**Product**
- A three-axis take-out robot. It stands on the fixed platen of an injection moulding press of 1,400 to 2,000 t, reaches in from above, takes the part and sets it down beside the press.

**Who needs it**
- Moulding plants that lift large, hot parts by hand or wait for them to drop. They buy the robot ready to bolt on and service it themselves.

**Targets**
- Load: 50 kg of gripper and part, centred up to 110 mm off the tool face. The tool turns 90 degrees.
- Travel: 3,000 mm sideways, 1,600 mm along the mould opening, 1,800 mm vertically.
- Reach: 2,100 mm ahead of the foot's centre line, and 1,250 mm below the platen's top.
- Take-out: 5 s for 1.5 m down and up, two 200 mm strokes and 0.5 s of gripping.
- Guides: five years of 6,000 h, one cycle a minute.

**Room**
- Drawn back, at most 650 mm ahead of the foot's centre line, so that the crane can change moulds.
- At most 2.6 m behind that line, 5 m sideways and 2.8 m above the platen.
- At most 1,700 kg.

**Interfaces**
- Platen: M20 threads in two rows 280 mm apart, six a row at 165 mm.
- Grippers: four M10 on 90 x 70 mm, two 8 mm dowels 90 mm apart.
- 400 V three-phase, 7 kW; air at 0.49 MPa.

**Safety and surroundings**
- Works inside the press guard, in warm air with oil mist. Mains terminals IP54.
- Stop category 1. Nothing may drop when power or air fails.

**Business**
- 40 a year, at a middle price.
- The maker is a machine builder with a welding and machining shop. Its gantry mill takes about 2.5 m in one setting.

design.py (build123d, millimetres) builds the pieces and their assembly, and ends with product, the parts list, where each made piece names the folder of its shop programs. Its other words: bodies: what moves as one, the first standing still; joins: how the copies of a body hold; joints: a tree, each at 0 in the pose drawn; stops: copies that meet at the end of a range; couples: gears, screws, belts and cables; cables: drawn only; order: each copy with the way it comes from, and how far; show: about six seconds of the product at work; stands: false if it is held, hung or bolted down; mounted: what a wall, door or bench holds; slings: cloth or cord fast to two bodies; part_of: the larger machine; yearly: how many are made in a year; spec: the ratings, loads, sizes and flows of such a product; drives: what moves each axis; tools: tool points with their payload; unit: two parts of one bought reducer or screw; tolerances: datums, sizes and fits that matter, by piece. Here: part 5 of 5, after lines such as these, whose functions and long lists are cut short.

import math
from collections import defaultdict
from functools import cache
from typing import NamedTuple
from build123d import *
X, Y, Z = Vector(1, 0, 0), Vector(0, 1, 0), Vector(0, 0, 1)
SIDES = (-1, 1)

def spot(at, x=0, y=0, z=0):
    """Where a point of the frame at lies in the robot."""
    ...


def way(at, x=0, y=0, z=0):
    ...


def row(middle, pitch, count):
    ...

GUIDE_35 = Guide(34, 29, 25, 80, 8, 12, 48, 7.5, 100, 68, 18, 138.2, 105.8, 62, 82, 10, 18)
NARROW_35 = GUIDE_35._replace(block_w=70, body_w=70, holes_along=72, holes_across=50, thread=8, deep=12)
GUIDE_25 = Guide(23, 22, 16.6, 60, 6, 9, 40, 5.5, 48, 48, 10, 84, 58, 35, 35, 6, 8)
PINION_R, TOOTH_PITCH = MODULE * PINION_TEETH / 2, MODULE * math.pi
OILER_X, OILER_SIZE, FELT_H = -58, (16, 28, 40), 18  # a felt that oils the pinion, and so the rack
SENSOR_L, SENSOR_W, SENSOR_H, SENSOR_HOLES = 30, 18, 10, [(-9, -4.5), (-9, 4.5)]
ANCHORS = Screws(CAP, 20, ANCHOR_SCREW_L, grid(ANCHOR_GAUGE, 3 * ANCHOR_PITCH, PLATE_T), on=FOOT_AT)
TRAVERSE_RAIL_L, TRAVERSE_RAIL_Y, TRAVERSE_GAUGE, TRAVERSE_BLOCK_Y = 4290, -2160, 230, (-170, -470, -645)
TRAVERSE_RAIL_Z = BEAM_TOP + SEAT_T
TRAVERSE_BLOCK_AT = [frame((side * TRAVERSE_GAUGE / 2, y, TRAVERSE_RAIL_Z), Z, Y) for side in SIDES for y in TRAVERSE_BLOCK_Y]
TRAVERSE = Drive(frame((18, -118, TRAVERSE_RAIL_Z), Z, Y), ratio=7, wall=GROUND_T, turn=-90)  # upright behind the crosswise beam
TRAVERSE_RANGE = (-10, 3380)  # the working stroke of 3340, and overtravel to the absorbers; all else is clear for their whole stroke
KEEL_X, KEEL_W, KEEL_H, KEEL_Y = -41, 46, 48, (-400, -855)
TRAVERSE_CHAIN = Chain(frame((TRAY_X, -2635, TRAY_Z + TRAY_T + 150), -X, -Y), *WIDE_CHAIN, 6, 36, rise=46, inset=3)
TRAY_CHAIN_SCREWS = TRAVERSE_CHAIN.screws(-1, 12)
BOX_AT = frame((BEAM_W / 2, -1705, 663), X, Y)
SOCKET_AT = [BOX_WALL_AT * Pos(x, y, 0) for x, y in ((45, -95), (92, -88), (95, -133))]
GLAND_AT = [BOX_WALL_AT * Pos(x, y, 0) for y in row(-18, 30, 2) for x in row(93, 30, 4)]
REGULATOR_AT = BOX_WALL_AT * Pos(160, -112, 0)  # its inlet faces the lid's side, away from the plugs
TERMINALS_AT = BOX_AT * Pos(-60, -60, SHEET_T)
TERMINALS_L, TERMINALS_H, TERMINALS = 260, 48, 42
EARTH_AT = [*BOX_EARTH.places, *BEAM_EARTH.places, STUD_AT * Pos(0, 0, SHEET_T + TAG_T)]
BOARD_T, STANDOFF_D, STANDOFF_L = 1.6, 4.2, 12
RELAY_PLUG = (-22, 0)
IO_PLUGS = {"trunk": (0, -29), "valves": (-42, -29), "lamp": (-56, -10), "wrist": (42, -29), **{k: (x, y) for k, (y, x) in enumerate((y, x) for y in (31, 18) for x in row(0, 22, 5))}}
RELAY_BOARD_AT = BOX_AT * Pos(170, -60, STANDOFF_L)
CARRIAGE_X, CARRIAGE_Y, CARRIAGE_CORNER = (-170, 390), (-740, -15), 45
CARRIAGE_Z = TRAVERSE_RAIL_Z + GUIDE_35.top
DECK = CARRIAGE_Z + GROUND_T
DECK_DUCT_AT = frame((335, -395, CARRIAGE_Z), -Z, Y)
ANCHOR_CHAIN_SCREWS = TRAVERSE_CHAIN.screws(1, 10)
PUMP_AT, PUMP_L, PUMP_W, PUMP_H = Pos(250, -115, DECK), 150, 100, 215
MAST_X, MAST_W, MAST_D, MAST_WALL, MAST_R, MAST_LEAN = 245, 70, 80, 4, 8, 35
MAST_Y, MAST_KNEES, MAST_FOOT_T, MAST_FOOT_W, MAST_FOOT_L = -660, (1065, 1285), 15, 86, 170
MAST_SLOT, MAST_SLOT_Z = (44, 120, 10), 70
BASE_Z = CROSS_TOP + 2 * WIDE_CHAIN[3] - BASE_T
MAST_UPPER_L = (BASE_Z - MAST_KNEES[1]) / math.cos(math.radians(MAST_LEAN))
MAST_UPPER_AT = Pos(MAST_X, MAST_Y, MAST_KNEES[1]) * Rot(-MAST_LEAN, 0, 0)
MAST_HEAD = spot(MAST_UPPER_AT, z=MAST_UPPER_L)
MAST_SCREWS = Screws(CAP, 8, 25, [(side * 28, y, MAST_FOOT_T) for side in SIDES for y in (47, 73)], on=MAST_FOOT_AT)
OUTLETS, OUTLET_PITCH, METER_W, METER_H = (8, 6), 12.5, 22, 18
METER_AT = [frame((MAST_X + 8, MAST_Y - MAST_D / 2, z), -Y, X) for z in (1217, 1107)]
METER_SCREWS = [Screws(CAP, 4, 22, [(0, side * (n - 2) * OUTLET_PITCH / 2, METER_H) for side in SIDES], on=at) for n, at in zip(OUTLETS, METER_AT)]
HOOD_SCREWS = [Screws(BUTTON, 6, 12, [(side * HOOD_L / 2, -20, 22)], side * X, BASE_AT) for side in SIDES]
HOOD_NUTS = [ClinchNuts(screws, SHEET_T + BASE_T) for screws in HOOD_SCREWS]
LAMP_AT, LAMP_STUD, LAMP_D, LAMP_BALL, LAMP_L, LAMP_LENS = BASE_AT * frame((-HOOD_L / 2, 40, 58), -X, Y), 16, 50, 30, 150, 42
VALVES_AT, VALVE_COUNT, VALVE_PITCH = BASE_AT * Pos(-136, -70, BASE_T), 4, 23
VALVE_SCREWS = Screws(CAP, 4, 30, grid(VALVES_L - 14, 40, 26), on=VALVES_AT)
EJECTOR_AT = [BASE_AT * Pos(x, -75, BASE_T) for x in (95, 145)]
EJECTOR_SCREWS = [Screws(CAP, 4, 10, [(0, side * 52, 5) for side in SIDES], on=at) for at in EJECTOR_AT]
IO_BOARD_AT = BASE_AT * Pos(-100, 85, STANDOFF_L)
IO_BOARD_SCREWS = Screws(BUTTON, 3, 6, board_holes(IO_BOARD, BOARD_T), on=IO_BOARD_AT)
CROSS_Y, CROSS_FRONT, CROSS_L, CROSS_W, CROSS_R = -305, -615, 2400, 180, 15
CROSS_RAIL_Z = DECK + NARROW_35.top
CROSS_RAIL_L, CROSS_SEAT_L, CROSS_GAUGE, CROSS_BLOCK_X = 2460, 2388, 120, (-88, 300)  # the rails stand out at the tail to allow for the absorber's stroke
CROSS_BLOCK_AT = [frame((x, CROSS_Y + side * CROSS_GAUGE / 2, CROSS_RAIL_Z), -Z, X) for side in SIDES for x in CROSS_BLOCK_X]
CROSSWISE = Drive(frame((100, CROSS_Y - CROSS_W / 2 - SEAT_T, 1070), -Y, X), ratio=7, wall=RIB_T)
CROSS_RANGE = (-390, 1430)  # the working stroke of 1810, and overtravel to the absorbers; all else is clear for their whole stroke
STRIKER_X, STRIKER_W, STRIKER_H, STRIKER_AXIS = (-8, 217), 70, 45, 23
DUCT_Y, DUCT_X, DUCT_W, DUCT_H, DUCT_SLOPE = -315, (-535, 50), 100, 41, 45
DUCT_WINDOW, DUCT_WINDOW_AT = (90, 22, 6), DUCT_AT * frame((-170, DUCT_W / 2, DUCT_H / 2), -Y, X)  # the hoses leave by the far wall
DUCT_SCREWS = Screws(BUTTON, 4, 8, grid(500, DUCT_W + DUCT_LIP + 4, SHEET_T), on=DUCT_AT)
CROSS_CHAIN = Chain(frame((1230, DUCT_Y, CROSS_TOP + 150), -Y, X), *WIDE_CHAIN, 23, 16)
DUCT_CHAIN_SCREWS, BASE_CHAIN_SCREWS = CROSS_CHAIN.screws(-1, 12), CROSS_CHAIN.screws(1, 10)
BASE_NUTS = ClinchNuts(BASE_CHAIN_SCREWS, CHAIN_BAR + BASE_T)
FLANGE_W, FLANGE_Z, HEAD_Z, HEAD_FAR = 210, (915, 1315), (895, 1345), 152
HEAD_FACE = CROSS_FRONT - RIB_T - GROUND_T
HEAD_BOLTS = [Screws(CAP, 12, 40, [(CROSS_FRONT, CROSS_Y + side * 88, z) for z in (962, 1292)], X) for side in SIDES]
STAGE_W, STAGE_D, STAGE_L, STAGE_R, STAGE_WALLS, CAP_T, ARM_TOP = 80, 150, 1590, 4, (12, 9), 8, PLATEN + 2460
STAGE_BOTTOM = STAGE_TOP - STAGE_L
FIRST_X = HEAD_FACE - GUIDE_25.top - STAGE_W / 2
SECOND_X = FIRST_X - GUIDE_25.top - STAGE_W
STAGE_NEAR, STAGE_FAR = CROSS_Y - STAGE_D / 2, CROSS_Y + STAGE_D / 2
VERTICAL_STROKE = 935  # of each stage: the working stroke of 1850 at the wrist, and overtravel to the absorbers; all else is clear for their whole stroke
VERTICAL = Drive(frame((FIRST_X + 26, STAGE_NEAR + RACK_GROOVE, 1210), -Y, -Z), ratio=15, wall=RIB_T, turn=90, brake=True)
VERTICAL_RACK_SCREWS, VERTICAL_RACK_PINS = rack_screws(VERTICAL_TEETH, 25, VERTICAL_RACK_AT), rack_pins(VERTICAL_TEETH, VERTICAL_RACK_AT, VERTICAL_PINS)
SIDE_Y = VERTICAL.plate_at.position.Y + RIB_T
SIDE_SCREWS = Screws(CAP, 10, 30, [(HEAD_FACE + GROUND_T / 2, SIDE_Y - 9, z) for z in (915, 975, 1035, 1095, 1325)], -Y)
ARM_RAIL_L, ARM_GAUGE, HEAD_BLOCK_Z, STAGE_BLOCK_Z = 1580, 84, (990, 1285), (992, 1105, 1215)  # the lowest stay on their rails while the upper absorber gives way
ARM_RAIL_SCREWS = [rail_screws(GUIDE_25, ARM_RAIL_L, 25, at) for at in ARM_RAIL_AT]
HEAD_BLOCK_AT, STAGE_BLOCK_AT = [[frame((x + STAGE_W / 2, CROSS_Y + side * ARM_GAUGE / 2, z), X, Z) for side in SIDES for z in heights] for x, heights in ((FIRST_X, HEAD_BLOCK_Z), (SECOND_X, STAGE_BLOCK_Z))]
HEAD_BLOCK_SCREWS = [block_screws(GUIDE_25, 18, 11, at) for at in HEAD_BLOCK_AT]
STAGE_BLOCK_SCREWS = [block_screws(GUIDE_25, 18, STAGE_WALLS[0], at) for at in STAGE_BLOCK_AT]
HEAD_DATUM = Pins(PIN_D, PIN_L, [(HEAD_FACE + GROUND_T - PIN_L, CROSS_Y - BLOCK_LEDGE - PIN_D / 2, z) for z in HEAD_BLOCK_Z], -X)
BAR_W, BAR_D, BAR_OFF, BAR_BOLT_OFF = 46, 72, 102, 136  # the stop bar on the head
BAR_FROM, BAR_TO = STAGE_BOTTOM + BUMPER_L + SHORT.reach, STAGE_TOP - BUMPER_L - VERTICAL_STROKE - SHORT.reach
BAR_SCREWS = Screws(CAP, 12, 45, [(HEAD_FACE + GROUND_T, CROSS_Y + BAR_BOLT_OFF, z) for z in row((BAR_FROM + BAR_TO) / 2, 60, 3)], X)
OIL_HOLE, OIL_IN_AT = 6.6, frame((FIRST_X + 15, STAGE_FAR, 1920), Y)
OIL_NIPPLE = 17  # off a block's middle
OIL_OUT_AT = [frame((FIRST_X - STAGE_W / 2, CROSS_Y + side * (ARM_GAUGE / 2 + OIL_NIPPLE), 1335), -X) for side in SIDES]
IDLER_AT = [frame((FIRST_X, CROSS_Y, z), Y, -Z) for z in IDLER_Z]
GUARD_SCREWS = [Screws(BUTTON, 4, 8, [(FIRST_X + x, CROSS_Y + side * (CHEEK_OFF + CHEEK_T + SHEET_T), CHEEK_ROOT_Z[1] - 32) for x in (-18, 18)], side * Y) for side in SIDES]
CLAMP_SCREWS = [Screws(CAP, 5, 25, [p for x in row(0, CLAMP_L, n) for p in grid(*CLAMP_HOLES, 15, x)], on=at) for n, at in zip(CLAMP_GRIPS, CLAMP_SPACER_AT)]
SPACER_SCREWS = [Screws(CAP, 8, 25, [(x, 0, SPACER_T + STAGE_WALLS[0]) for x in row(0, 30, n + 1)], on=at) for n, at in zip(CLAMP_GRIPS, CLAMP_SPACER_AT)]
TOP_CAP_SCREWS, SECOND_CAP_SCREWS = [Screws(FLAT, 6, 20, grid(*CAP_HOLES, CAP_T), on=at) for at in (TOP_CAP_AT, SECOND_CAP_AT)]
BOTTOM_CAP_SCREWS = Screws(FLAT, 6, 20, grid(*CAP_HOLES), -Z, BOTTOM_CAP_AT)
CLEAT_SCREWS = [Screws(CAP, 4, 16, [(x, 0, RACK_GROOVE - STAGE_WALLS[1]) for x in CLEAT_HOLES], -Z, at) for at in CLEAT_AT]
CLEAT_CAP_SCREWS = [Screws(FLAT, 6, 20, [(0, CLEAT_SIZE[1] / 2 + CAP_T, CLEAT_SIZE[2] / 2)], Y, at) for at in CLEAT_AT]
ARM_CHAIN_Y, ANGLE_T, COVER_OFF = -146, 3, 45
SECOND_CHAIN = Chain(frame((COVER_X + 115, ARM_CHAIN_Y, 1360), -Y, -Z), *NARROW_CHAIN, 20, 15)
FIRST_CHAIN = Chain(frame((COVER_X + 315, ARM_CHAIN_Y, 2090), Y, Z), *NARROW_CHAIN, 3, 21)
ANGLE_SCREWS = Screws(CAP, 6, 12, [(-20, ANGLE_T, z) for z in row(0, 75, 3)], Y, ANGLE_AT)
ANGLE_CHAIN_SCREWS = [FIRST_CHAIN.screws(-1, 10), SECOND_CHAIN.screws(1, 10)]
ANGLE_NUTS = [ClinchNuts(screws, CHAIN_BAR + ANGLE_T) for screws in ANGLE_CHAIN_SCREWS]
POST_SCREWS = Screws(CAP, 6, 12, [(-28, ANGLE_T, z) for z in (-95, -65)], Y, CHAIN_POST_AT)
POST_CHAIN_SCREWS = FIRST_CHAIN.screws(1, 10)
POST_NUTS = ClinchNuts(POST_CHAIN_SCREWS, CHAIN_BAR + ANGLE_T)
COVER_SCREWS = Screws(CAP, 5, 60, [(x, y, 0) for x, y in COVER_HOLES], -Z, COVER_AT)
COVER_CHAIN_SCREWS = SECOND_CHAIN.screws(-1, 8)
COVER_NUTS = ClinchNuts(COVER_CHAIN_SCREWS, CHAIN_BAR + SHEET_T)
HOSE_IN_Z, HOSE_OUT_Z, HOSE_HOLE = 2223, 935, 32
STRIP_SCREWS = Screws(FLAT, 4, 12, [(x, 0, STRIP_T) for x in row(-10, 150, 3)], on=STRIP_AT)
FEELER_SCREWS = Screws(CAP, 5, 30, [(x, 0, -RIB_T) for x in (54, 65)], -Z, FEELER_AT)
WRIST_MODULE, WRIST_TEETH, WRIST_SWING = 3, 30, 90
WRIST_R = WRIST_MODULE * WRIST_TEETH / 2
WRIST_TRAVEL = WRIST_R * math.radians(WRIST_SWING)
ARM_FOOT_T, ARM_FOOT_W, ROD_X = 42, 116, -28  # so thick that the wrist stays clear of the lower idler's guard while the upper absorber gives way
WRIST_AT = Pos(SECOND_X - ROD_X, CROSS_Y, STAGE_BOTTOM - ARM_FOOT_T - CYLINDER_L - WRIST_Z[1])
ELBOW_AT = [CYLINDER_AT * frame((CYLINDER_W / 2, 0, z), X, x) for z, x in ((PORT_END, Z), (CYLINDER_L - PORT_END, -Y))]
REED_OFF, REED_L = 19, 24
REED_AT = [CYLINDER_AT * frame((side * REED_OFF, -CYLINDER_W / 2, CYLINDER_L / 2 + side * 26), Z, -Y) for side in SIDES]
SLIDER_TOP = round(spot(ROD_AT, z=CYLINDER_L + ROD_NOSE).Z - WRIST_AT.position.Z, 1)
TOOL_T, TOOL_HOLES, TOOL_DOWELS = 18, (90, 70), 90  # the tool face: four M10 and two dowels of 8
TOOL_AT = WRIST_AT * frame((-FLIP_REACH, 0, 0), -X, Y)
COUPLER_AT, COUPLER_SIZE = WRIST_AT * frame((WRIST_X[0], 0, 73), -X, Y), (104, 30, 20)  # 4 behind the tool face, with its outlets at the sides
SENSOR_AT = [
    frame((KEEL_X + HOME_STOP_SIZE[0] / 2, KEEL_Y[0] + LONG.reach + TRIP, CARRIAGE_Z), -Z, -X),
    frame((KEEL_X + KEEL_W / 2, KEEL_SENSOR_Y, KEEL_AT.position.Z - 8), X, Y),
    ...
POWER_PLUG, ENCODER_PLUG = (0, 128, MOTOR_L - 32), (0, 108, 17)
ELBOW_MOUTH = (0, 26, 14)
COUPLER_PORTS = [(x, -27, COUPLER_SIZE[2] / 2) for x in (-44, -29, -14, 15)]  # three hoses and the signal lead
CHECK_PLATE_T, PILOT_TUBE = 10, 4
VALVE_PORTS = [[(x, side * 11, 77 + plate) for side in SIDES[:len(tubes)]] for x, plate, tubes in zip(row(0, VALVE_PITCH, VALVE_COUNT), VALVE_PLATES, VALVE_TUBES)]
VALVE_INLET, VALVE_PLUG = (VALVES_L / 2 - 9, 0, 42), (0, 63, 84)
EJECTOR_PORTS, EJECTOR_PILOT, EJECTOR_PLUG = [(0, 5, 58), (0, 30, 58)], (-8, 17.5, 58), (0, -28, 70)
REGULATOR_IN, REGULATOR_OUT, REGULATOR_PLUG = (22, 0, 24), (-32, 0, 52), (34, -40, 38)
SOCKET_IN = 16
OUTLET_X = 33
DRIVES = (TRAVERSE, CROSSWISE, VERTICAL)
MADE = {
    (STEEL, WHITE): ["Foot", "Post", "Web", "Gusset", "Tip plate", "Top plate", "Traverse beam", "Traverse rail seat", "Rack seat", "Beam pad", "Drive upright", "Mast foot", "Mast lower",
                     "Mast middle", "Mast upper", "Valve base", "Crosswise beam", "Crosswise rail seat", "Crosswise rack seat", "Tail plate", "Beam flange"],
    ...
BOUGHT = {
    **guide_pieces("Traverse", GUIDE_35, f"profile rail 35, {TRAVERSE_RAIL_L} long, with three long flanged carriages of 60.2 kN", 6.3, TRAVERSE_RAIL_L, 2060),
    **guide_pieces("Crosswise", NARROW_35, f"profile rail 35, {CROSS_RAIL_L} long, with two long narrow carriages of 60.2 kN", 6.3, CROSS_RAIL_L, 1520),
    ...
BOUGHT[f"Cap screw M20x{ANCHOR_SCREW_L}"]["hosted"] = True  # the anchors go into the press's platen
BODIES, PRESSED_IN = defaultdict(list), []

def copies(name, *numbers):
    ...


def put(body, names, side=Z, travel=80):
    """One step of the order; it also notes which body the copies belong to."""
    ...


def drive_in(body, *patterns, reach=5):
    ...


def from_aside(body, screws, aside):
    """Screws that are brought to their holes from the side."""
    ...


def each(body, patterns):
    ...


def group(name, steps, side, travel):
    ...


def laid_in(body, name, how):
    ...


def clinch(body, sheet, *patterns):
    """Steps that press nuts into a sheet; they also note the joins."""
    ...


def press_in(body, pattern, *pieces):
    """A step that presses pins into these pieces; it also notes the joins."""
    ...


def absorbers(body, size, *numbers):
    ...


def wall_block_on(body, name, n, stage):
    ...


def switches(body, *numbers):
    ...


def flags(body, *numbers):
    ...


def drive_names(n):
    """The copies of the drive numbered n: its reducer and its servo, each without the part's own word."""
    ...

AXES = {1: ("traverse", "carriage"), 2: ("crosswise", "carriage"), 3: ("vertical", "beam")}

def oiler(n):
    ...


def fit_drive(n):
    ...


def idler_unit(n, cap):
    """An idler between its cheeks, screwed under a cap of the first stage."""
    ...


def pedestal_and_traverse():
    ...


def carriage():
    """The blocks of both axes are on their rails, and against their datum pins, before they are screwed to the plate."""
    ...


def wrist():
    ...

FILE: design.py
def arm():
    head, first, second = "beam", "first stage", "second stage"
    second_stage = [
        put(second, "Second stage-1"), put(second, copies("Arm rail", 3, 4), X), drive_in(second, *ARM_RAIL_SCREWS[2:]),
        put(second, "Second cap-1"), drive_in(second, SECOND_CAP_SCREWS), put(second, "Switch strip-1", -Y), drive_in(second, STRIP_SCREWS),
        *wall_block_on(second, "Striker block-3", 2, "Second stage-1"),
    ]
    stop_bar = [put(head, "Stop bar-1"), *absorbers(head, "Short", 3, 4), *switches(head, 5, 6)]
    bench = [
        put(first, "First stage-1"), put(first, copies("Arm block", *range(5, 11)), -X), drive_in(first, *STAGE_BLOCK_SCREWS),
        put(first, copies("Arm rail", 1, 2), X), drive_in(first, *ARM_RAIL_SCREWS[:2]), put(head, copies("Arm block", 1, 2, 3, 4), -Z, 500),
        put(first, "Vertical rack-1", -Y), drive_in(first, VERTICAL_RACK_SCREWS), press_in(first, VERTICAL_RACK_PINS, "Vertical rack-1", "First stage-1"), *flags(first, 2, 3),
        *group("chain angle", [put(first, "Chain angle-1"), *clinch(first, "Chain angle-1", *ANGLE_NUTS)], Y, 80), drive_in(first, ANGLE_SCREWS),
        *[step for n, name in ((0, "Striker block-1"), (1, "Striker block-2"), (3, "Fall catch-1")) for step in wall_block_on(first, name, n, "First stage-1")], *absorbers(first, "Short", 5),
        put(first, "Cap cleat-1", Z, 30), put(first, "Cap cleat-2", -Z, 30), drive_in(first, *CLEAT_SCREWS),
        *group("top idler", idler_unit(1, "Top cap-1"), Z, 140), drive_in(first, TOP_CAP_SCREWS, CLEAT_CAP_SCREWS[0]),
        *group("bottom idler", idler_unit(2, "Bottom cap-1"), -Z, 50), drive_in(first, BOTTOM_CAP_SCREWS, CLEAT_CAP_SCREWS[1]),
        put(head, "End clamp-1", X), put(second, "Belt clamp-1", -X), laid_in(first, "Doubling belt-1", "threaded"),
        put(head, "End spacer-1", X), drive_in(head, CLAMP_SCREWS[0]), put(second, "Clamp spacer-1", -X), drive_in(second, CLAMP_SCREWS[1]),
        put(first, "Idler guard-1", -Y, 60), put(first, "Idler guard-2", Y, 60), *each(first, GUARD_SCREWS),
        *group("second stage", second_stage, Z, STAGE_L), drive_in(second, SPACER_SCREWS[1], reach=80),
        *group("head plate", [put(head, "Head plate-1"), press_in(head, HEAD_DATUM, "Head plate-1")], X, 80), drive_in(head, *HEAD_BLOCK_SCREWS), drive_in(head, SPACER_SCREWS[0]),
        *group("stop bar", stop_bar, Y, 100), drive_in(head, BAR_SCREWS),
    ]
    side_plate = [put(head, "Side plate-1"), put(head, "Switch arm-1", Y), drive_in(head, FEELER_SCREWS), *switches(head, 7), *oiler(3)]
    return [
        *group("arm", bench, -X, 100), *[from_aside(head, bolts, side * Y) for bolts, side in zip(HEAD_BOLTS, SIDES)],
        *group("side plate", side_plate, -Y, 60), drive_in(head, SIDE_SCREWS), *fit_drive(3), *wrist(),
    ]


def mast_and_chains():
    b = "carriage"
    mast = [
        put(b, "Mast foot-1"), put(b, "Mast lower-1"), put(b, "Mast middle-1"), put(b, "Mast upper-1"), put(b, "Valve base-1"),
        *clinch(b, "Valve base-1", *HOOD_NUTS, BASE_NUTS), put(b, copies("Standoff", 5, 6, 7, 8), -Z, 15), put(b, "Mast trim-1", -X, 15),
    ]
    cover = [put("second stage", "Chain cover-1"), *clinch("second stage", "Chain cover-1", COVER_NUTS)]
    duct, post = [put("beam", "Cable duct-1"), put("beam", "Duct trim-1", Y, 15)], [put("beam", "Chain post-1"), *clinch("beam", "Chain post-1", POST_NUTS)]
    hood = [put(b, "Hood-1"), put(b, "Hood end-1", -Y), put(b, "Hood end-2", Y), put(b, ["Lamp-1", "Lamp lens-1"], -X, 20), put(b, "Lamp nut-1", X, 15)]
    return [
        *group("mast", mast, Z, 100), drive_in(b, MAST_SCREWS),
        put(b, ["Upper oil distributor-1", "Lower oil distributor-1"], -Y, 30), drive_in(b, *METER_SCREWS),
        put(b, "Valve terminal-1"), drive_in(b, VALVE_SCREWS), put(b, copies("Vacuum ejector", 1, 2)), drive_in(b, *EJECTOR_SCREWS),
        put(b, "Valve board-1"), drive_in(b, IO_BOARD_SCREWS),
        laid_in(b, "Traverse chain-1", "threaded"), from_aside("frame", TRAY_CHAIN_SCREWS, X), drive_in(b, ANCHOR_CHAIN_SCREWS),
        laid_in(b, "Crosswise chain-1", "threaded"), from_aside("beam", DUCT_CHAIN_SCREWS, Y), drive_in(b, BASE_CHAIN_SCREWS),
        *group("cable duct", duct, Z, 80), drive_in("beam", DUCT_SCREWS), *group("chain post", post, Y, 80), drive_in("beam", POST_SCREWS),
        put("second stage", copies("Cover spacer", 1, 2, 3, 4), -X), *group("chain cover", cover, -X, 80), drive_in("second stage", COVER_SCREWS),
        laid_in("first stage", "Second chain-1", "threaded"), drive_in("second stage", COVER_CHAIN_SCREWS), drive_in("first stage", ANGLE_CHAIN_SCREWS[1]),
        laid_in("beam", "First chain-1", "threaded"), from_aside("first stage", ANGLE_CHAIN_SCREWS[0], Y), drive_in("beam", POST_CHAIN_SCREWS),
        *group("hood", hood, Z, 150), *each(b, HOOD_SCREWS),
    ]


ORDER = [*pedestal_and_traverse(), *carriage(), *arm(), *mast_and_chains()]

# The welds are MIG: fillets, butt welds at the mast's mitres, stitches along the seats, and tight seams round the service box's ends.
# Under the top plate, a post's fillet is left out for 40 beside each of the beam's bolts, so that its head seats flat
# Pedestal and beams are stress relieved and straightened before their seats and joint faces are milled.
WELDS = [
    *[(a, b) for a in ("Foot-1", "Top plate-1") for b in ("Post-1", "Post-2", "Web-1", "Gusset-1", "Gusset-2")],
    ("Web-1", "Post-1"), ("Web-1", "Post-2"), *[(a, b) for a in ("Post-2", "Tip plate-1") for b in ("Gusset-1", "Gusset-2")], ("Tip plate-1", "Top plate-1"),
    *[("Traverse beam-1", b) for b in (*copies("Traverse rail seat", 1, 2, 3, 4), *copies("Rack seat", 1, 2), *copies("Beam pad", 1, 2))],
    ("Service box-1", "Plug wall-1"), ("Service box-1", "Box end-1"),
    *[("Crosswise beam-1", b) for b in ("Crosswise rail seat-1", "Crosswise rail seat-2", "Crosswise rack seat-1", "Beam flange-1", "Tail plate-1")],
    ("Mast foot-1", "Mast lower-1"), ("Mast lower-1", "Mast middle-1"), ("Mast middle-1", "Mast upper-1"), ("Mast upper-1", "Valve base-1"), ("Hood-1", "Hood end-1"), ("Hood-1", "Hood end-2"),
]
PRESSED = [
    *[(f"Idler bearing outer-{k}", f"Idler-{(k + 1) // 2}") for k in range(1, 5)],
    *[(f"Wrist bearing outer-{n}", f"{name} wrist cover-1") for n, name in ((1, "Near"), (2, "Far"))],
    *[(f"Wrist bearing inner-{n}", "Wrist shaft-1") for n in (1, 2)],
    *PRESSED_IN, ("Earth stud-1", "Service lid-1"), *[(f"Standoff-{n}", "Service box-1" if n < 5 else "Valve base-1") for n in range(1, 9)],
    *[(f"{name}-{n}", "Wrist housing-1") for name in ("Dowel", "Diamond pin") for n in (1, 2)],
    *[(f"Slider pin-{n}", name) for n in (1, 2) for name in ("Wrist slider-1", "Wrist rack-1", "Wrist rack-2")],
]
CLAMPED = [(drive_names(n)[0]("input"), drive_names(n)[1]("rotor")) for n in AXES]
GLUED = [("Lid gasket-1", "Service lid-1"), *[(f"Oiler felt-{n}", f"Pinion oiler-{n}") for n in AXES]]
SNAPPED = [pair for n in (1, 2) for pair in ((f"Circlip-{n}", f"Idler-{n}"), (f"Hole plug-{n}", "Plug wall-1"))]


def joint(name, kind, on, moves, at, axis, limits=None):
    return {"name": name, "type": kind, "on": on, "moves": moves, "at": list(at), "axis": list(axis), **({"range": list(limits)} if limits else {})}


PINION_RATIO = math.degrees(1 / PINION_R)  # degrees a millimetre
RACKS = {1: ("Traverse rack-1", 1), 2: ("Crosswise rack-1", -1), 3: ("Vertical rack-1", 1)}


class Corner(NamedTuple):
    body: str
    at: Vector
    bend: float


def on(body, *points, bend=0):
    """Corners of a cable's way; they are rounded by four diameters, or by bend."""
    return [Corner(body, Vector(point), bend) for point in points]


def out_of(body, at, point, direction, length):
    """The straight start of a cable at a plug or port."""
    return on(body, spot(at, *point), spot(at, *point) + way(at, *direction) * length)


def beside(line, offset):
    """A lane that keeps its place in a bundle round every corner."""
    offset, lane = Vector(offset), []
    runs = [(b.at - a.at).normalized() for a, b in zip(line, line[1:])]
    for corner, a, b in zip(line, runs[:1] + runs, runs + runs[-1:]):
        mitre = a + b
        lane.append(corner._replace(at=corner.at + offset - a * offset.dot(mitre) / a.dot(mitre)))
        offset -= mitre * 2 * offset.dot(mitre) / mitre.dot(mitre)
    return lane


def in_chain(c, first, bow, second):
    """The middle line of a chain, from the tip of its first run to the tip of its second."""
    flat = lambda body, *points, **more: on(body, *[spot(c.at, *point) for point in points], **more)
    climb = flat(bow, (-2, c.radius)) + flat(second, c.end(1, 2)) if c.rise else []
    return flat(first, c.end(-1, 0)) + flat(bow, (c.radius, -c.radius), (c.radius, c.radius), bend=c.radius + 10) + climb + flat(second, c.end(1, 0))


def cable(d, finish, *legs):
    line = [corner for leg in legs for corner in leg]
    lengths = [(b.at - a.at).length for a, b in zip(line, line[1:])]
    runs = [(b.at - a.at).normalized() for a, b in zip(line, line[1:])]
    turns = list(zip(runs[:1] + runs, runs + runs[-1:]))
    needs = [(corner.bend or 4 * d) * (b - a).length / (a + b).length for corner, (a, b) in zip(line, turns)]
    fits = [1, *[min(1, length / (before + after + 1e-6)) for length, before, after in zip(lengths, needs, needs[1:])], 1]
    through = []
    for k, (corner, (a, b)) in enumerate(zip(line, turns)):
        reach, mean = needs[k] * min(fits[k], fits[k + 1]), (a + b).normalized()
        crown = corner.at + (b - a) * reach / 2 / (1 + a.dot(mean))
        marks = [(corner.at, mean)] if reach < 1 else [(corner.at - a * reach, a), *[(crown, mean)] * (a.dot(b) < 0.65), (corner.at + b * reach, b)]
        for at, heading in marks:
            if not through or (at - Vector(through[-1][1])).length > 1.5:
                through.append([corner.body, [round(v, 1) for v in at], [round(v, 3) for v in heading]])
    return {"d": d, "finish": finish, "through": through}


def cables():
    f, c, b, first, second = "frame", "carriage", "beam", "first stage", "second stage"
    black, grey, red, oil = "black rubber", "#d8d8d8 plastic", "#d01820 plastic", "#c4dca0 plastic"
    floor, riser, edge = DECK + 3, MAST_X - MAST_W / 2 - 22, CARRIAGE_X[1]
    slot, level, lanes = MAST_KNEES[0] + MAST_SLOT_Z, BASE_Z + 78, spot(CROSS_CHAIN.at, *CROSS_CHAIN.end(1, 0))
    traverse_way, cross_way = in_chain(TRAVERSE_CHAIN, f, f, c), in_chain(CROSS_CHAIN, b, c, c)[::-1]
    fixed, moving, duct = traverse_way[0].at, traverse_way[-1].at, cross_way[-1].at.Z
    mast_way = on(c, (MAST_X, MAST_Y, slot + 45), MAST_UPPER_AT.position, spot(MAST_UPPER_AT, z=MAST_UPPER_L + 96))
    window = DUCT_WINDOW_AT.position.X

    pole = lambda k, side, length=72: out_of(f, TERMINALS_AT, (10 * k, side * 21, TERMINALS_H - 14), Z, length)
    plug = lambda name, length=60: out_of(c, IO_BOARD_AT, (*IO_PLUGS[name], BOARD_T), Z, length)
    switch = lambda body, n, length=20: out_of(body, SENSOR_AT[n], (-SENSOR_L / 2, 0, SENSOR_H / 2), -X, length)[::-1]
    power = lambda body, drive, length=55: out_of(body, drive.motor_at, Vector(POWER_PLUG) + 19 * X, X, length)[::-1]
    encoder = lambda body, drive, length=45: out_of(body, drive.encoder_at, Vector(ENCODER_PLUG) + 16 * X, X, length)[::-1]

    def to_carriage(lane):
        return on(f, fixed + Vector(lane, 70, 0)) + beside(traverse_way, lane * X) + on(c, moving + Vector(lane, 35, 0))

    def out_of_box(k, gland):
        mouth, start = GLAND_AT[gland].position, pole(k, 1)
        return start + on(f, (start[1].at.X, mouth.Y + 130, mouth.Z), mouth + 50 * Y, mouth - 75 * Y)

    def from_box(k, gland, lane):
        return out_of_box(k, gland) + to_carriage(lane)

    def up_mast(x, y):
        return on(c, (riser, MAST_Y + y, moving.Z), (riser, MAST_Y + y, slot - 45)) + beside(mast_way, (x, y, 0))

    def down_mast(x, y):
        return beside(mast_way, (x, y, 0))[::-1] + on(c, (riser + 12, MAST_Y + y, slot - 20), (riser + 12, MAST_Y + y, floor + 30))

    def to_beam(lane, high=0):
        return on(c, (lanes.X - 130, DUCT_Y + lane, level), lanes + Vector(-55, lane, high)) + beside(cross_way, (0, lane, high))

    def off_duct(lane):
        return on(b, (DUCT_X[0] - 45, DUCT_Y + lane, duct))

    def to_head(lane):
        return to_beam(lane) + off_duct(lane) + on(b, (CROSS_FRONT + 12, DUCT_Y + 70, HEAD_Z[1] + 12), (HEAD_FACE + 15, CROSS_Y + HEAD_FAR + 14, HEAD_Z[1] + 12))

    def under_deck(lane, off, high):
        """Round the carriage's near edge, through the deck duct, and up behind the far edge."""
        x, near, far, z = DECK_DUCT_AT.position.X + lane, CARRIAGE_Y[0] - off, CARRIAGE_Y[1] + 28, CARRIAGE_Z - 11
        return on(c, (x, near, moving.Z), (x, near, z), (x, far, z), (x, far, high))

    off_chain = lambda lane, off: on(c, (moving.X + lane, CARRIAGE_Y[0] - off, moving.Z))
    under_motor = lambda x, plug: on(c, (x - 30, MAST_Y - 50, moving.Z), (x - 15, MAST_Y + 20, moving.Z), (x, MAST_Y + 85, moving.Z + 10), (x, MAST_Y + 85, plug[0].at.Z)) + plug
    traverse_power, traverse_encoder = power(c, TRAVERSE, 120), encoder(c, TRAVERSE, 120)
    lift_power, lift_encoder = power(b, VERTICAL), encoder(b, VERTICAL)
    drives = [
        cable(10, black, from_box(6, 7, 38)[:-1], off_chain(38, 42), under_deck(14, 42, traverse_power[0].at.Z), traverse_power),
        cable(7, black, from_box(8, 2, 28), off_chain(28, 26), under_deck(3, 26, traverse_encoder[0].at.Z), traverse_encoder),
        cable(10, black, from_box(10, 4, -38), under_motor(riser - 8, power(c, CROSSWISE))),
        cable(7, black, from_box(12, 0, -28), under_motor(riser + 6, encoder(c, CROSSWISE, 60))),
        cable(12, black, from_box(0, 5, -17), up_mast(-16, -2), on(c, (MAST_X - 16, DUCT_Y - 34, level)), to_beam(-34), off_duct(-34),
              on(b, (DUCT_X[0] - 50, SIDE_Y - 60, lift_power[0].at.Z), lift_power[0].at + 90 * Y), lift_power),
        cable(7, black, from_box(2, 1, -6), up_mast(-5, -16), on(c, (MAST_X - 5, DUCT_Y - 22, level)), to_beam(-22), off_duct(-22),
              on(b, (DUCT_X[0] - 62, SIDE_Y - 60, lift_encoder[0].at.Z), lift_encoder[0].at + 150 * Y), lift_encoder),
        cable(10, grey, from_box(4, 6, 4), up_mast(4, 14)[:-1], on(c, spot(MAST_UPPER_AT, 4, 14, MAST_UPPER_L + 130)), plug("trunk", 90)[::-1]),
    ]
    to_tag = lambda at: on(f, spot(at, 34, 0, 56), spot(at, 34, 0, 2), spot(at, 6, 0, 2))
    lid_slack = on(f, spot(BOX_AT, -60, -170, 90), spot(BOX_AT, -60, -120, 150))
    box = [
        *[cable(10, black, out_of(f, at, (0, 0, -SOCKET_IN), -Z, 40), on(f, pole(3 * k, -1)[1].at - 80 * Y), pole(3 * k, -1)[::-1]) for k, at in enumerate(SOCKET_AT)],
        cable(6, grey, pole(11, -1, 50), out_of(f, RELAY_BOARD_AT, (*RELAY_PLUG, BOARD_T), Z, 70)[::-1]),
        *[cable(4, "#9ac020 plastic", start, to_tag(at)) for start, at in zip((pole(-12, -1, 24), pole(-12, 1, 24), pole(-11, -1, 40) + lid_slack), EARTH_AT)],
        cable(6, black, out_of_box(-2, 3), out_of(f, REGULATOR_AT, REGULATOR_PLUG, Z, 45)[::-1]),
    ]

    inlet = out_of(c, VALVES_AT, VALVE_INLET, Z, 78)
    outlet = out_of(f, REGULATOR_AT, REGULATOR_OUT, Z, 60)
    post, inside = [spot(chain.at, y=side * chain.radius).X for chain, side in ((FIRST_CHAIN, 1), (SECOND_CHAIN, -1))]
    stage_way = beside(cross_way, 22 * Y) + on(b, (window, DUCT_Y + 22, duct), (window, ARM_CHAIN_Y, duct), (post, ARM_CHAIN_Y, duct), bend=38) + in_chain(FIRST_CHAIN, first, first, b)[::-1]
    wrist_way = stage_way + in_chain(SECOND_CHAIN, second, first, first)[::-1] + on(
        second, (inside, ARM_CHAIN_Y, HOSE_IN_Z - 85), (inside, STAGE_FAR - 5, HOSE_IN_Z), (inside - 3, CROSS_Y, HOSE_IN_Z), (SECOND_X + 6, CROSS_Y, HOSE_IN_Z),
        (SECOND_X, CROSS_Y, HOSE_OUT_Z), (SECOND_X, STAGE_NEAR - 36, HOSE_OUT_Z), (SECOND_X - 10, STAGE_NEAR - 36, STAGE_BOTTOM - ARM_FOOT_T - 17))

    def to_wrist(across, high):
        return to_beam(22 + 8.5 * across, 4.25 * high)[:2] + beside(wrist_way, (0, 8.5 * across, 4.25 * high))

    def to_tool(k):
        mouth = out_of(second, COUPLER_AT, COUPLER_PORTS[k], -Y, (30, 44, 58, 88)[k])
        return on(second, (mouth[1].at.X, STAGE_NEAR - 25, mouth[1].at.Z + 10)) + mouth[::-1]

    valve = lambda n, port: out_of(c, VALVES_AT, VALVE_PORTS[n][port], Z, 40)
    ejector = lambda n, port: out_of(c, EJECTOR_AT[n], EJECTOR_PORTS[port], Z, 52)
    elbow = lambda n, length: out_of(second, ELBOW_AT[n], ELBOW_MOUTH, Y, length)[::-1]
    air = [
        cable(12, black, outlet, to_carriage(16), up_mast(18, 12)[:-1], on(c, MAST_HEAD + Vector(18, 26, 16), (MAST_X + 18, inlet[1].at.Y, inlet[1].at.Z)), inlet[::-1]),
        cable(8, red, valve(0, 0), to_wrist(-1, 1)[:-1], on(second, (SECOND_X - 22, STAGE_NEAR - 36, STAGE_BOTTOM - ARM_FOOT_T - 8)), elbow(0, 70)),
        cable(8, red, valve(0, 1), to_wrist(1, 1), on(second, elbow(1, 36)[0].at + Vector(0, -95, 10)), elbow(1, 36)),
        cable(8, black, valve(1, 0), to_wrist(0, 1), to_tool(0)),
        *[cable(8, black, valve(2 + n, 0), ejector(n, 0)[::-1]) for n in (0, 1)],
        *[cable(8, black, ejector(n, 1), on(c, (MAST_X + 25 * n, DUCT_Y - 55, level + 20)), to_wrist(n - 1, -1), to_tool(1 + n)) for n in (0, 1)],
    ]

    lamp, tool = out_of(c, LAMP_AT, (0, 0, -12), -Z, 30), to_tool(3)
    on_bar = lambda n, off: on(b, (HEAD_FACE - 10, CROSS_Y + HEAD_FAR + 10, BAR_TO + 20), (HEAD_FACE - BAR_W + 10, CROSS_Y + BAR_BOLT_OFF, BAR_TO + 14),
                               *[(HEAD_FACE - BAR_W - 2, CROSS_Y + off, z) for z in (BAR_TO + 14, switch(b, n)[0].at.Z)]) + switch(b, n)
    over_edge = lambda x, y, off: on(c, (x, MAST_Y + y, floor), (x, CARRIAGE_Y[0] - off, floor), (x, CARRIAGE_Y[0] - off, CARRIAGE_Z - 6))
    over_flag = lambda off: over_edge(switch(c, 1)[0].at.X, 0, off)[-1:]  # stays high as far as the keel, so that the flag passes under it
    signals = [
        cable(6, grey, plug("wrist"), to_wrist(1, -1), tool),
        *[cable(3, black, out_of(second, at, (-1, 0, -REED_L / 2), (0.25, 0, -1), 10), on(second, spot(at, 42, 0, -25)), to_wrist(1, -1)[-1:]) for at in REED_AT],
        cable(6, grey, plug("valves", 108), out_of(c, VALVES_AT, VALVE_PLUG, Z, 34)[::-1]),
        cable(4, grey, plug("lamp", 42), lamp[::-1]),
        *[cable(4, grey, plug(8 + n, 112), out_of(c, EJECTOR_AT[n], EJECTOR_PLUG, Z, 58)[::-1]) for n in (0, 1)],
        cable(4, grey, plug(0), down_mast(-24, 17), over_edge(60, 17, 22), on(c, *[(0, y, CARRIAGE_Z - 5) for y in (CARRIAGE_Y[0] + 10, KEEL_Y[0] + 50)]), switch(c, 0, 22)),
        cable(4, grey, plug(1), down_mast(-24, -17), over_edge(50, -17, 30), over_flag(30), switch(c, 1, 35)),
        cable(4, grey, plug(2), down_mast(-24, 11), on(c, (-24, MAST_Y + 46, floor), (-24, CROSS_Y - 135, floor), (STRIKER_X[0] - 5.5, CROSS_Y - 110, floor)), switch(c, 2, 45.5)),
        cable(4, grey, plug(3), down_mast(-24, 5), on(c, (riser + 18, SIDE_Y - 50, floor + 26), (STRIKER_X[1] + 7, CROSS_Y - 125, floor)), switch(c, 3, 44)),
        cable(5, grey, plug(4), down_mast(-24, -11), on(c, (riser + 20, MAST_Y - 45, moving.Z + 14), (edge - 85, CARRIAGE_Y[0] - 14, moving.Z + 14)), under_deck(-7, 14, DECK + PUMP_H - 20),
              out_of(c, PUMP_AT, (25, 0, PUMP_H - 20), X, 80)[::-1]),
        cable(4, grey, plug(5), to_head(-4), on_bar(4, 120)),
        cable(4, grey, plug(6), to_head(1), on_bar(5, 116)),
        cable(4, grey, plug(7), to_beam(-12), off_duct(-12), on(b, (CROSS_FRONT + 10, SIDE_Y - 35, 1360), (FIRST_X - 60, SIDE_Y - 35, 1325), (FIRST_X - 60, STAGE_NEAR - 12, 1325)), switch(b, 6, 25)),
    ]

    outlets = [spot(at, OUTLET_X, y, METER_H / 2) for at, count in zip(METER_AT[::-1], OUTLETS[::-1]) for y in row(0, OUTLET_PITCH, count)]
    tie, nipple = Vector(edge + 23, MAST_Y - 52, DECK + 65), TRAVERSE_RAIL_Z + 17

    def fan(k, z=floor):
        at = tie + Vector(4 * (k % 4) - 6, 4 * (k // 4) - 6, 0)
        return on(c, outlets[k]) + on(c, (edge + 10 + 6 * k, outlets[k].Y, outlets[k].Z), bend=150) + on(c, at, (at.X, at.Y, z))

    def along_deck(k):
        return fan(k) + on(c, *[(x, MAST_Y - 20 - 4 * (k % 5), floor) for x in (edge - 50, CARRIAGE_X[0] + 30)])

    def to_mast(k, y):
        return fan(k, floor + 6) + on(c, (riser + 12, MAST_Y - 58, floor + 6)) + down_mast(-24, y)[::-1]

    def behind_beam(k):
        """Under the deck's rear edge to the far side of the crosswise beam."""
        return fan(k, DECK - 8) + on(c, (edge + 12, CROSS_Y + 108, DECK - 8), (edge + 8, CROSS_Y + 108, DECK + 18))

    def under_flanges(k, at):
        x, z = at.position.X - GUIDE_35.body_w / 2, nipple + 5 * (k - 5)
        return along_deck(k) + on(c, *[(x - 12, CARRIAGE_Y[0] - 45 + 5 * k, level) for level in (floor, z)], (x - 12, at.position.Y - 15, z), (x, at.position.Y, nipple))

    traverse_nipple = lambda at: on(c, *[(at.position.X + off, at.position.Y, nipple) for off in (75, GUIDE_35.body_w / 2)])
    cross_nipple = lambda at, side: out_of(c, at, (22, -side * NARROW_35.block_w / 2, 30), -side * Y, 20)[::-1]
    oiler_port = lambda body, drive: out_of(body, drive.oiler_at, (-OILER_SIZE[0] / 2, 0, OILER_SIZE[2] / 2), -X, 35)[::-1]
    meter_end = lambda n, side, length: out_of(c, METER_AT[n], (0, side * (OUTLETS[n] * OUTLET_PITCH / 2 + 2), METER_H / 2), side * Y, length)
    arm_nipple = lambda body, at, side, length: out_of(body, at, (GUIDE_25.block_l / 2, -side * OIL_NIPPLE, 28), X, length)[::-1]
    to_stage_block = lambda n, side: on(first, spot(OIL_OUT_AT[n], z=-45)) + arm_nipple(first, STAGE_BLOCK_AT[3 * n + 2], side, OIL_OUT_AT[n].position.Z - STAGE_BLOCK_Z[2] - GUIDE_25.block_l / 2)
    oil_in, tee = OIL_IN_AT.position, on(first, *[(FIRST_X + 15, CROSS_Y + 45, z) for z in (1500, 1440)])
    tubes = [
        cable(4, oil, meter_end(1, -1, 50), on(c, (edge - 72, CARRIAGE_Y[0] - 12, moving.Z + 35)), under_deck(-15, 12, DECK + 60), out_of(c, PUMP_AT, (PUMP_L / 2 - 1, 30, PUMP_H - 69), X, 40)[::-1]),
        cable(4, oil, meter_end(1, 1, 5), meter_end(0, -1, 5)[::-1]),
        cable(4, oil, fan(0, nipple), on(c, (200, CROSS_Y - 25, nipple), (150, CROSS_Y, CARRIAGE_Z - 9), (45, CROSS_Y + 30, CARRIAGE_Z - 9)), oiler_port(c, TRAVERSE)),
        *[cable(4, oil, fan(k, nipple), traverse_nipple(at)) for k, at in enumerate(TRAVERSE_BLOCK_AT[3:], 1)],
        *[cable(4, oil, under_flanges(k, at)) for k, at in enumerate(TRAVERSE_BLOCK_AT[:3], 4)],
        cable(4, oil, along_deck(7)[:-1], on(c, *[(CROSS_BLOCK_X[0] + 22, y, floor) for y in (MAST_Y - 28, CROSS_Y - 150)]), cross_nipple(CROSS_BLOCK_AT[0], -1)),
        cable(4, oil, behind_beam(8), on(c, *[(x, CROSS_Y + 104, DECK + 33) for x in (edge - 40, CROSS_BLOCK_X[0] + 45)]), cross_nipple(CROSS_BLOCK_AT[2], 1)),
        cable(4, oil, fan(9), on(c, (edge - 10, CROSS_Y - 150, floor)), cross_nipple(CROSS_BLOCK_AT[1], -1)),
        cable(4, oil, behind_beam(10), cross_nipple(CROSS_BLOCK_AT[3], 1)),
        cable(4, oil, along_deck(13)[:-1], on(c, (-19, MAST_Y - 32, floor), (-20, CROSS_Y - 132, floor), (-20, CROSS_Y - 132, DECK + 90)), oiler_port(c, CROSSWISE)),
        cable(4, oil, on(b, (DUCT_X[0] - 10, DUCT_Y + 6, duct)), off_duct(6), on(b, (CROSS_FRONT - 10, SIDE_Y + 20, HEAD_Z[1] + 16), (FIRST_X + 26, SIDE_Y + 20, HEAD_Z[1] + 16)), oiler_port(b, VERTICAL)),
        cable(4, oil, to_mast(11, -6), on(c, (MAST_X - 24, DUCT_Y + 6, level)), to_beam(6), off_duct(6), on(b, (CROSS_FRONT + 5, DUCT_Y + 30, HEAD_Z[1] + 22)),
              arm_nipple(b, HEAD_BLOCK_AT[3], 1, 30)),
        cable(4, oil, on(b, (DUCT_X[0] - 10, DUCT_Y + 6, duct)), off_duct(6), on(b, (CROSS_FRONT + 5, DUCT_Y - 10, HEAD_Z[1] + 22)), arm_nipple(b, HEAD_BLOCK_AT[1], -1, 30)),
        cable(4, oil, to_mast(12, 0), on(c, (MAST_X - 24, DUCT_Y + 39, level)), to_beam(39)[:2], beside(stage_way, 17 * Y),
              on(first, (FIRST_X + 10, ARM_CHAIN_Y + 17, 1965), (FIRST_X + 27, ARM_CHAIN_Y + 12, oil_in.Z + 5), oil_in + Vector(12, 50, 0), oil_in + 20 * Y, oil_in - 30 * Y), tee, to_stage_block(1, 1)),
        cable(4, oil, tee, on(first, spot(OIL_OUT_AT[0], z=-55) + 50 * Z), to_stage_block(0, -1)),
    ]
    pilots = [cable(PILOT_TUBE, black, valve(2 + n, 1), out_of(c, at, EJECTOR_PILOT, Z, 52)[::-1]) for n, at in enumerate(EJECTOR_AT)]
    return drives + box + air + signals + tubes + pilots

# Supply, from the control cabinet, which stands apart and is left out; its three leads end at the service box's sockets:
#   400 V three-phase from the cabinet's three servo drives, which have the breakers and trip on overload, by the power socket (30 A a pole; its shell and one pole are the earth, led to the tags on box, lid and beam and to each motor):
#     traverse and crosswise motors, 6 A each and 18 A peak, each by a 4 x 1.5 mm2 cable (10); lift motor, 9 A and limited to 18 A, by a 4 x 2.5 + 2 x 1 mm2 cable (12).
#   5 V 0.2 A from each drive to its encoder, by the first signal socket and three screened cables (7).
#   24 V 4 A from the cabinet's supply, by the second signal socket:
#     brake board (cable 6): two relays in series feed the lift's brake, 1.1 A, through the lift motor's cable; the safety relay's two delayed channels drop one relay each, once the lift has stopped;
#     valve board (trunk, 24 x 0.5 mm2, 10): its transistors switch five valve coils, 0.125 A each, and the lamp; it feeds the oil pump, 0.85 A, and takes in the seven proximity
#     switches (traverse, crosswise and lift at both ends, arm up), two vacuum switches and the oil level (leads of 4 and 5), the wrist's two reed switches and the tool (6);
#     valves, pump and switches have a fuse each. The regulator's pressure switch goes straight to the terminals (6). The reed switches' leads join the wrist's cable without a drawn splice
# Stop, category 1: the button, on the cabinet's pendant, has the drives brake at peak torque (0.3 s), but the lift's at 2.5 m/s2 at the wrist (0.8 s), for which the cabinet keeps it powered even if the mains fail; then the safety relay drops their contactors and the brake's relays.
#   Without power the contactors short the motors, which brakes them. The absolute encoders hold each axis to a speed from which it can stop before its end; the absorbers take a runaway.
# Air, 0.49 MPa: filter regulator, hose 12, valves; hoses 8 to the wrist's cylinder, the gripper, and through two ejectors to the tool's suction cups.
#   Without 24 V nothing lets go: the wrist's valve stays where it was, and gripper and ejectors stay on. Their coils release: an ejector's valve shuts its air, and by a tube 4 opens its vacuum check valve, which vents the cups.
#   If the air fails, the vacuum check valves stay shut, and wrist and gripper keep their pressure behind check valves of their own; for service, their valves' hand overrides let it out.
# Oil: pump, two distributors, tubes 4 to each block of the carriage, the top block on each rail of the arm, and a felt on each pinion; the arm's two tubes branch without drawn tees
CABLES = cables()

product = {
    "name": "Three-axis bull-head take-out robot with a telescopic arm",
    "yearly": 40,
    "pieces": {**{name: {"folder": name.lower().replace(" ", "_"), "material": material, "finish": finish} for (material, finish), names in MADE.items() for name in names}, **BOUGHT},
    "bodies": dict(BODIES),
    "joins": [[a, b, how] for how, pairs in (("weld", WELDS), ("press", PRESSED), ("clamp", CLAMPED), ("snap", SNAPPED), ("glue", GLUED)) for a, b in pairs],
    "joints": [
        joint("traverse", "slide", "frame", "carriage", (0, TRAVERSE_BLOCK_Y[1], CARRIAGE_Z), -Y, TRAVERSE_RANGE),
        joint("crosswise", "slide", "carriage", "beam", (sum(CROSS_BLOCK_X) / 2, CROSS_Y, CROSS_RAIL_Z), -X, CROSS_RANGE),
        joint("vertical", "slide", "beam", "first stage", (HEAD_FACE, CROSS_Y, sum(HEAD_BLOCK_Z) / 2), -Z, (0, VERTICAL_STROKE)),
        joint("telescope", "slide", "first stage", "second stage", (FIRST_X - STAGE_W / 2, CROSS_Y, STAGE_BLOCK_Z[1]), -Z, (0, VERTICAL_STROKE)),
        joint("wrist", "hinge", "second stage", "flip", WRIST_AT.position, -Y, (0, WRIST_SWING)),
        joint("wrist rack", "slide", "second stage", "wrist rack", spot(WRIST_AT, ROD_X, 0, SLIDER_TOP), -Z, (0, WRIST_TRAVEL)),
        *[joint(f"{axis} {part}", "hinge", body, f"{axis} {part}", DRIVES[n - 1].reducer_at.position, way(DRIVES[n - 1].at, z=1)) for n, (axis, body) in AXES.items() for part in ("pinion", "rotor")],
        *[joint(f"idler {n}", "hinge", "first stage", f"idler {n}", at.position, -Y) for n, at in enumerate(IDLER_AT, 1)],
    ],
    "stops": [
        {"joint": name, "at": at, "between": [absorber, stop]} for name, at, absorber, stop in (
            ("traverse", TRAVERSE_RANGE[0], "Long plunger-1", "Home stop-1"), ("traverse", TRAVERSE_RANGE[1], "Long plunger-2", "End stop-1"),
            ("crosswise", CROSS_RANGE[0], "Short plunger-1", "Crosswise stop-1"), ("crosswise", CROSS_RANGE[1], "Short plunger-2", "Crosswise stop-2"),
            ("vertical", 0, "Short plunger-4", "Striker block-2"), ("vertical", VERTICAL_STROKE, "Short plunger-3", "Striker block-1"),
            ("telescope", VERTICAL_STROKE, "Short plunger-5", "Striker block-3"),
            ("wrist", 0, "Wrist absorber-1", "Stop cam-1"), ("wrist", WRIST_SWING, "Wrist absorber-2", "Stop cam-1"))
    ],
    "couples": [
        *[{"follows": f"{axis} pinion", "drive": axis, "ratio": RACKS[n][1] * PINION_RATIO, "between": [f"Pinion-{n}", RACKS[n][0]]} for n, (axis, _) in AXES.items()],
        *[{"follows": f"{axis} rotor", "drive": f"{axis} pinion", "ratio": DRIVES[n - 1].ratio, "between": [drive_names(n)[0]("input"), drive_names(n)[0]("output")], "unit": True} for n, (axis, _) in AXES.items()],
        {"follows": "wrist rack", "drive": "wrist", "ratio": math.radians(WRIST_R), "between": ["Wrist rack-1", "Wrist shaft-1"]},
        {"follows": "telescope", "drive": "vertical", "ratio": 1, "between": ["Belt clamp-1", "End clamp-1"], "belt": "Doubling belt-1"},
        {"follows": "idler 2", "drive": "idler 1", "between": ["Idler-2", "Idler-1"], "belt": "Doubling belt-1"},
    ],
    "slings": [["Traverse chain-1", "frame", "carriage"], ["Crosswise chain-1", "carriage", "beam"], ["First chain-1", "beam", "first stage"], ["Second chain-1", "first stage", "second stage"]],
    # Motor torque x ratio x 0.95 a stage / pinion radius, at 4200 rpm (the lift at 4500); the lift's drive limits it to twice its rated torque.
    # With the rated load the controller allows 3.5 m/s2 on the traverse, 5 crosswise and 2.5 at the wrist, and it draws the beam back before each traverse.
    # The wrist pulls 3608 N at 0.49 MPa on a radius of 45, less a tenth for friction when it runs.
    "drives": [
        {"joint": "traverse", "by": ["Servo stator-1", "Servo rotor-1"], "rated": 1310, "peak": 3880, "speed": 2040},
        {"joint": "crosswise", "by": ["Servo stator-2", "Servo rotor-2"], "rated": 1310, "peak": 3880, "speed": 2040},
        {"joint": "vertical", "by": ["Lift servo stator-1", "Lift servo rotor-1"], "rated": 3950, "peak": 7900, "speed": 1020, "brake": True},
        {"joint": "wrist", "by": ["Wrist cylinder-1", "Wrist piston-1"], "rated": 146, "peak": 162, "speed": 90},
    ],
    # The rated load's centre may lie 110 off the tool face.
    "tools": [{"on": "Tool plate-1", "at": list(spot(TOOL_AT, z=TOOL_T)), "payload_kg": 50}],
    # These blocks are screwed down first; then the pin holes under them are reamed through their own, and the two pieces stay a pair.
    # The wrist's racks are clamped to their slider, their teeth in line, and reamed through it likewise.
    "tolerances": {"together": [["Striker block", "First stage"], ["Fall catch", "First stage"], ["Striker block", "Second stage"], ["Stop bracket", "Far wrist cover"], ["Wrist slider", "Wrist rack"]]},
    "cables": CABLES,
    "order": ORDER,
    "show": [
        {"move": {"crosswise": 500}, "seconds": 0.7},
        {"move": {"vertical": 520}, "seconds": 1.5},
        {"move": {"crosswise": 650}, "seconds": 0.4},
        {"move": {"crosswise": 450}, "seconds": 0.45},
        {"move": {"vertical": 0}, "seconds": 1.5},
        {"move": {"traverse": 1800, "crosswise": 100, "wrist": 90}, "seconds": 1.5},
        {"move": {"vertical": 400}, "seconds": 1.3},
        {"move": {"vertical": 0}, "seconds": 1.3},
        {"move": {"traverse": 0, "crosswise": 0, "wrist": 0}, "seconds": 1.5},
    ],
    "stands": False,
    "mounted": ["Foot-1", *ANCHORS.copies],
    "part_of": "injection moulding press",
    "spec": {
        "size": [None, 4420, ARM_TOP],  # the height with the anchors' shanks
        "grams": 1529000,
        "volts": 400,
        "watts": 7000,
        "work": [
            {"drive": "vertical", "by": "motor", "out": "telescope", "travel": VERTICAL_STROKE},
            {"drive": "wrist rack", "by": "fluid", "out": "wrist", "travel": WRIST_SWING, "newtons": 130000, "rated": 3608},
        ],
        "loads": [{"on": "Tool plate-1", "newtons": 490, "way": [0, 0, -1], "at": list(spot(TOOL_AT, z=TOOL_T))}],
    },
}
